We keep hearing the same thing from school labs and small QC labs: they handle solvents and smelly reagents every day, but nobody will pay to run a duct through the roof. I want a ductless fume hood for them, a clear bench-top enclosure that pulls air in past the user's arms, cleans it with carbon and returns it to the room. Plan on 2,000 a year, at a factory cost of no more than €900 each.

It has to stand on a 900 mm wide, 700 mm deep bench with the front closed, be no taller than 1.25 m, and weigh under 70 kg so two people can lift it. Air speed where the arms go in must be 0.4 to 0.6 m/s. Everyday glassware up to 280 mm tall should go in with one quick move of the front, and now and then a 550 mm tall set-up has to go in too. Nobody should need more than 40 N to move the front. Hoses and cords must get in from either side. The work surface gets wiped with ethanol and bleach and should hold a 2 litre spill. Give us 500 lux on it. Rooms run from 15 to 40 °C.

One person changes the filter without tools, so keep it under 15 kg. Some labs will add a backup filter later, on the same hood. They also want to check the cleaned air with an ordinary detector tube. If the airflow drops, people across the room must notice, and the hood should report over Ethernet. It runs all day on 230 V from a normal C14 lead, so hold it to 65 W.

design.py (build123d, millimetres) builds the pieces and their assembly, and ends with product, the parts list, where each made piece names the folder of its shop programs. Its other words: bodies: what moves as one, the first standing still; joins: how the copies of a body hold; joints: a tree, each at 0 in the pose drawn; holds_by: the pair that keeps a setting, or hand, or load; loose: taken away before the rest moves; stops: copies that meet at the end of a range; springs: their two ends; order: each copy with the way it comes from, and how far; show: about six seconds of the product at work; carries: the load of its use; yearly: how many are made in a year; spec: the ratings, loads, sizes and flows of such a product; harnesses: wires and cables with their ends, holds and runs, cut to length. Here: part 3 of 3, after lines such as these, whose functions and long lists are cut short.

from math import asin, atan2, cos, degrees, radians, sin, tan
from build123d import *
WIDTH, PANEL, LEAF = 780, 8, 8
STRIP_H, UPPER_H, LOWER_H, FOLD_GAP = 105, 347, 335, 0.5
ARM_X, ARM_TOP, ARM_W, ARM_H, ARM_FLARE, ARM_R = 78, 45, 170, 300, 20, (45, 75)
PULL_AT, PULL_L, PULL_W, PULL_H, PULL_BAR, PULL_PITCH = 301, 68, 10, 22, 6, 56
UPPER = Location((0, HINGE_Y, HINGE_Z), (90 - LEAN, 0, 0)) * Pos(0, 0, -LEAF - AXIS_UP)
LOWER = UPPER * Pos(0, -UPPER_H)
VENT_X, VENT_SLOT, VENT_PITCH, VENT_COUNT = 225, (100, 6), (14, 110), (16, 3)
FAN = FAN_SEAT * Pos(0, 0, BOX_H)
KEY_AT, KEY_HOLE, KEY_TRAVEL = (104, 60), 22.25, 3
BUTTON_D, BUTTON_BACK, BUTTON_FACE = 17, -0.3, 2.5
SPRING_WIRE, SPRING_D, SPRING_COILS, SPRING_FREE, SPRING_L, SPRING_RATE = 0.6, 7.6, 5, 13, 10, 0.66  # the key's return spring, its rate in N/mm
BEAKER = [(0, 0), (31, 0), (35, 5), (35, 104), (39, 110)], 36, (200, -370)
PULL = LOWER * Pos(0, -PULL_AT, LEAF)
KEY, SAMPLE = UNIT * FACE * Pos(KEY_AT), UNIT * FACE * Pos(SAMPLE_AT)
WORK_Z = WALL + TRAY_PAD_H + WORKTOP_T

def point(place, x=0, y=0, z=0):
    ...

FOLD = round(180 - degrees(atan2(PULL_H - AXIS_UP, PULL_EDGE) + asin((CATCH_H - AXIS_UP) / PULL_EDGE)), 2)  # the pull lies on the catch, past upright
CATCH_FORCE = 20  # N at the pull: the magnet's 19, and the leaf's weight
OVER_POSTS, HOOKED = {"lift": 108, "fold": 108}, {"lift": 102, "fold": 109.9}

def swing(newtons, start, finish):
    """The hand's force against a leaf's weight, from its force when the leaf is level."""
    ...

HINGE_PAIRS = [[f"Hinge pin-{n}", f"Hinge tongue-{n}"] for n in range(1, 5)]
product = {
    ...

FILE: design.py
    "spec": {
        "size": [806, 627, 1111], "grams": 59000, "volts": 230, "watts": 63,  # with a loaded filter, at 200 m3/h; 57 W with a clean one
        "mates": [],
        "wetted": ["Worktop-1", "Spill tray-1"], "meets": ["water", "ethanol", "bleach"], "range_c": [15, 40],
        "flows": [{"of": "air", "in": point(LOWER, ARM_X + ARM_W / 2, -LOWER_H / 2, -10), "out": point(FAN, VENT_X + VENT_PITCH[0] / 2, 0, -5)}],
        "acts": [
            {"act": "sash", "joint": "fold", "from": 0, "to": FOLD, "grip": "Pull-1", "at": point(PULL, z=PULL_H - PULL_BAR / 2), "hold": "Sill-1",
             "by": [*HINGE_PAIRS[2:], "Catch magnet-1"], "curve": [*swing(6.5, 0, FOLD - 2), [FOLD, -CATCH_FORCE]], "source": "worked"},
            {"act": "set the beaker down", "joint": "beaker", "from": 120, "to": 0, "grip": "Beaker-1", "at": [*BEAKER[2], WORK_Z + 70], "hold": "Worktop-1",
             "by": [], "curve": [[120, -2.3], [0, -2.3]], "source": "worked"},
            {"act": "fold the sash down", "joint": "fold", "from": FOLD, "to": 0, "grip": "Pull-1", "at": point(PULL, z=PULL_H - PULL_BAR / 2), "hold": "Sill-1",
             "by": [*HINGE_PAIRS[2:], "Catch magnet-1"], "curve": [[FOLD, CATCH_FORCE], *swing(-6.5, FOLD - 2, 0)], "source": "worked"},
            {"act": "key press", "joint": "key", "from": 0, "to": KEY_TRAVEL, "grip": "Key button-1", "at": point(KEY, z=BUTTON_FACE), "hold": "Sill-1",
             "by": ["Key spring-1"], "curve": [[z, round(SPRING_RATE * (SPRING_FREE - SPRING_L + z), 1)] for z in (0, KEY_TRAVEL)],
             "source": "worked from the spring, which is sized to the 4 N of the switch's data sheet"},
            {"act": "lift", "joint": "beaker", "from": 0, "to": 120, "grip": "Beaker-1", "at": [*BEAKER[2], WORK_Z + 70], "hold": "Worktop-1",
             "by": [], "curve": [[0, 2.3], [120, 2.3]], "source": "worked"},
            {"act": "lift both leaves, unfolded, to hook them on the posts", "joint": "lift", "from": 0, "to": OVER_POSTS["lift"], "grip": "Upper leaf-1",
             "at": point(UPPER, WIDTH / 2 - 10, 10 - UPPER_H, LEAF / 2), "hold": "Sill-1", "by": HINGE_PAIRS[:2], "curve": swing(33, 0, OVER_POSTS["lift"]), "source": "worked"},
        ],
    },
}
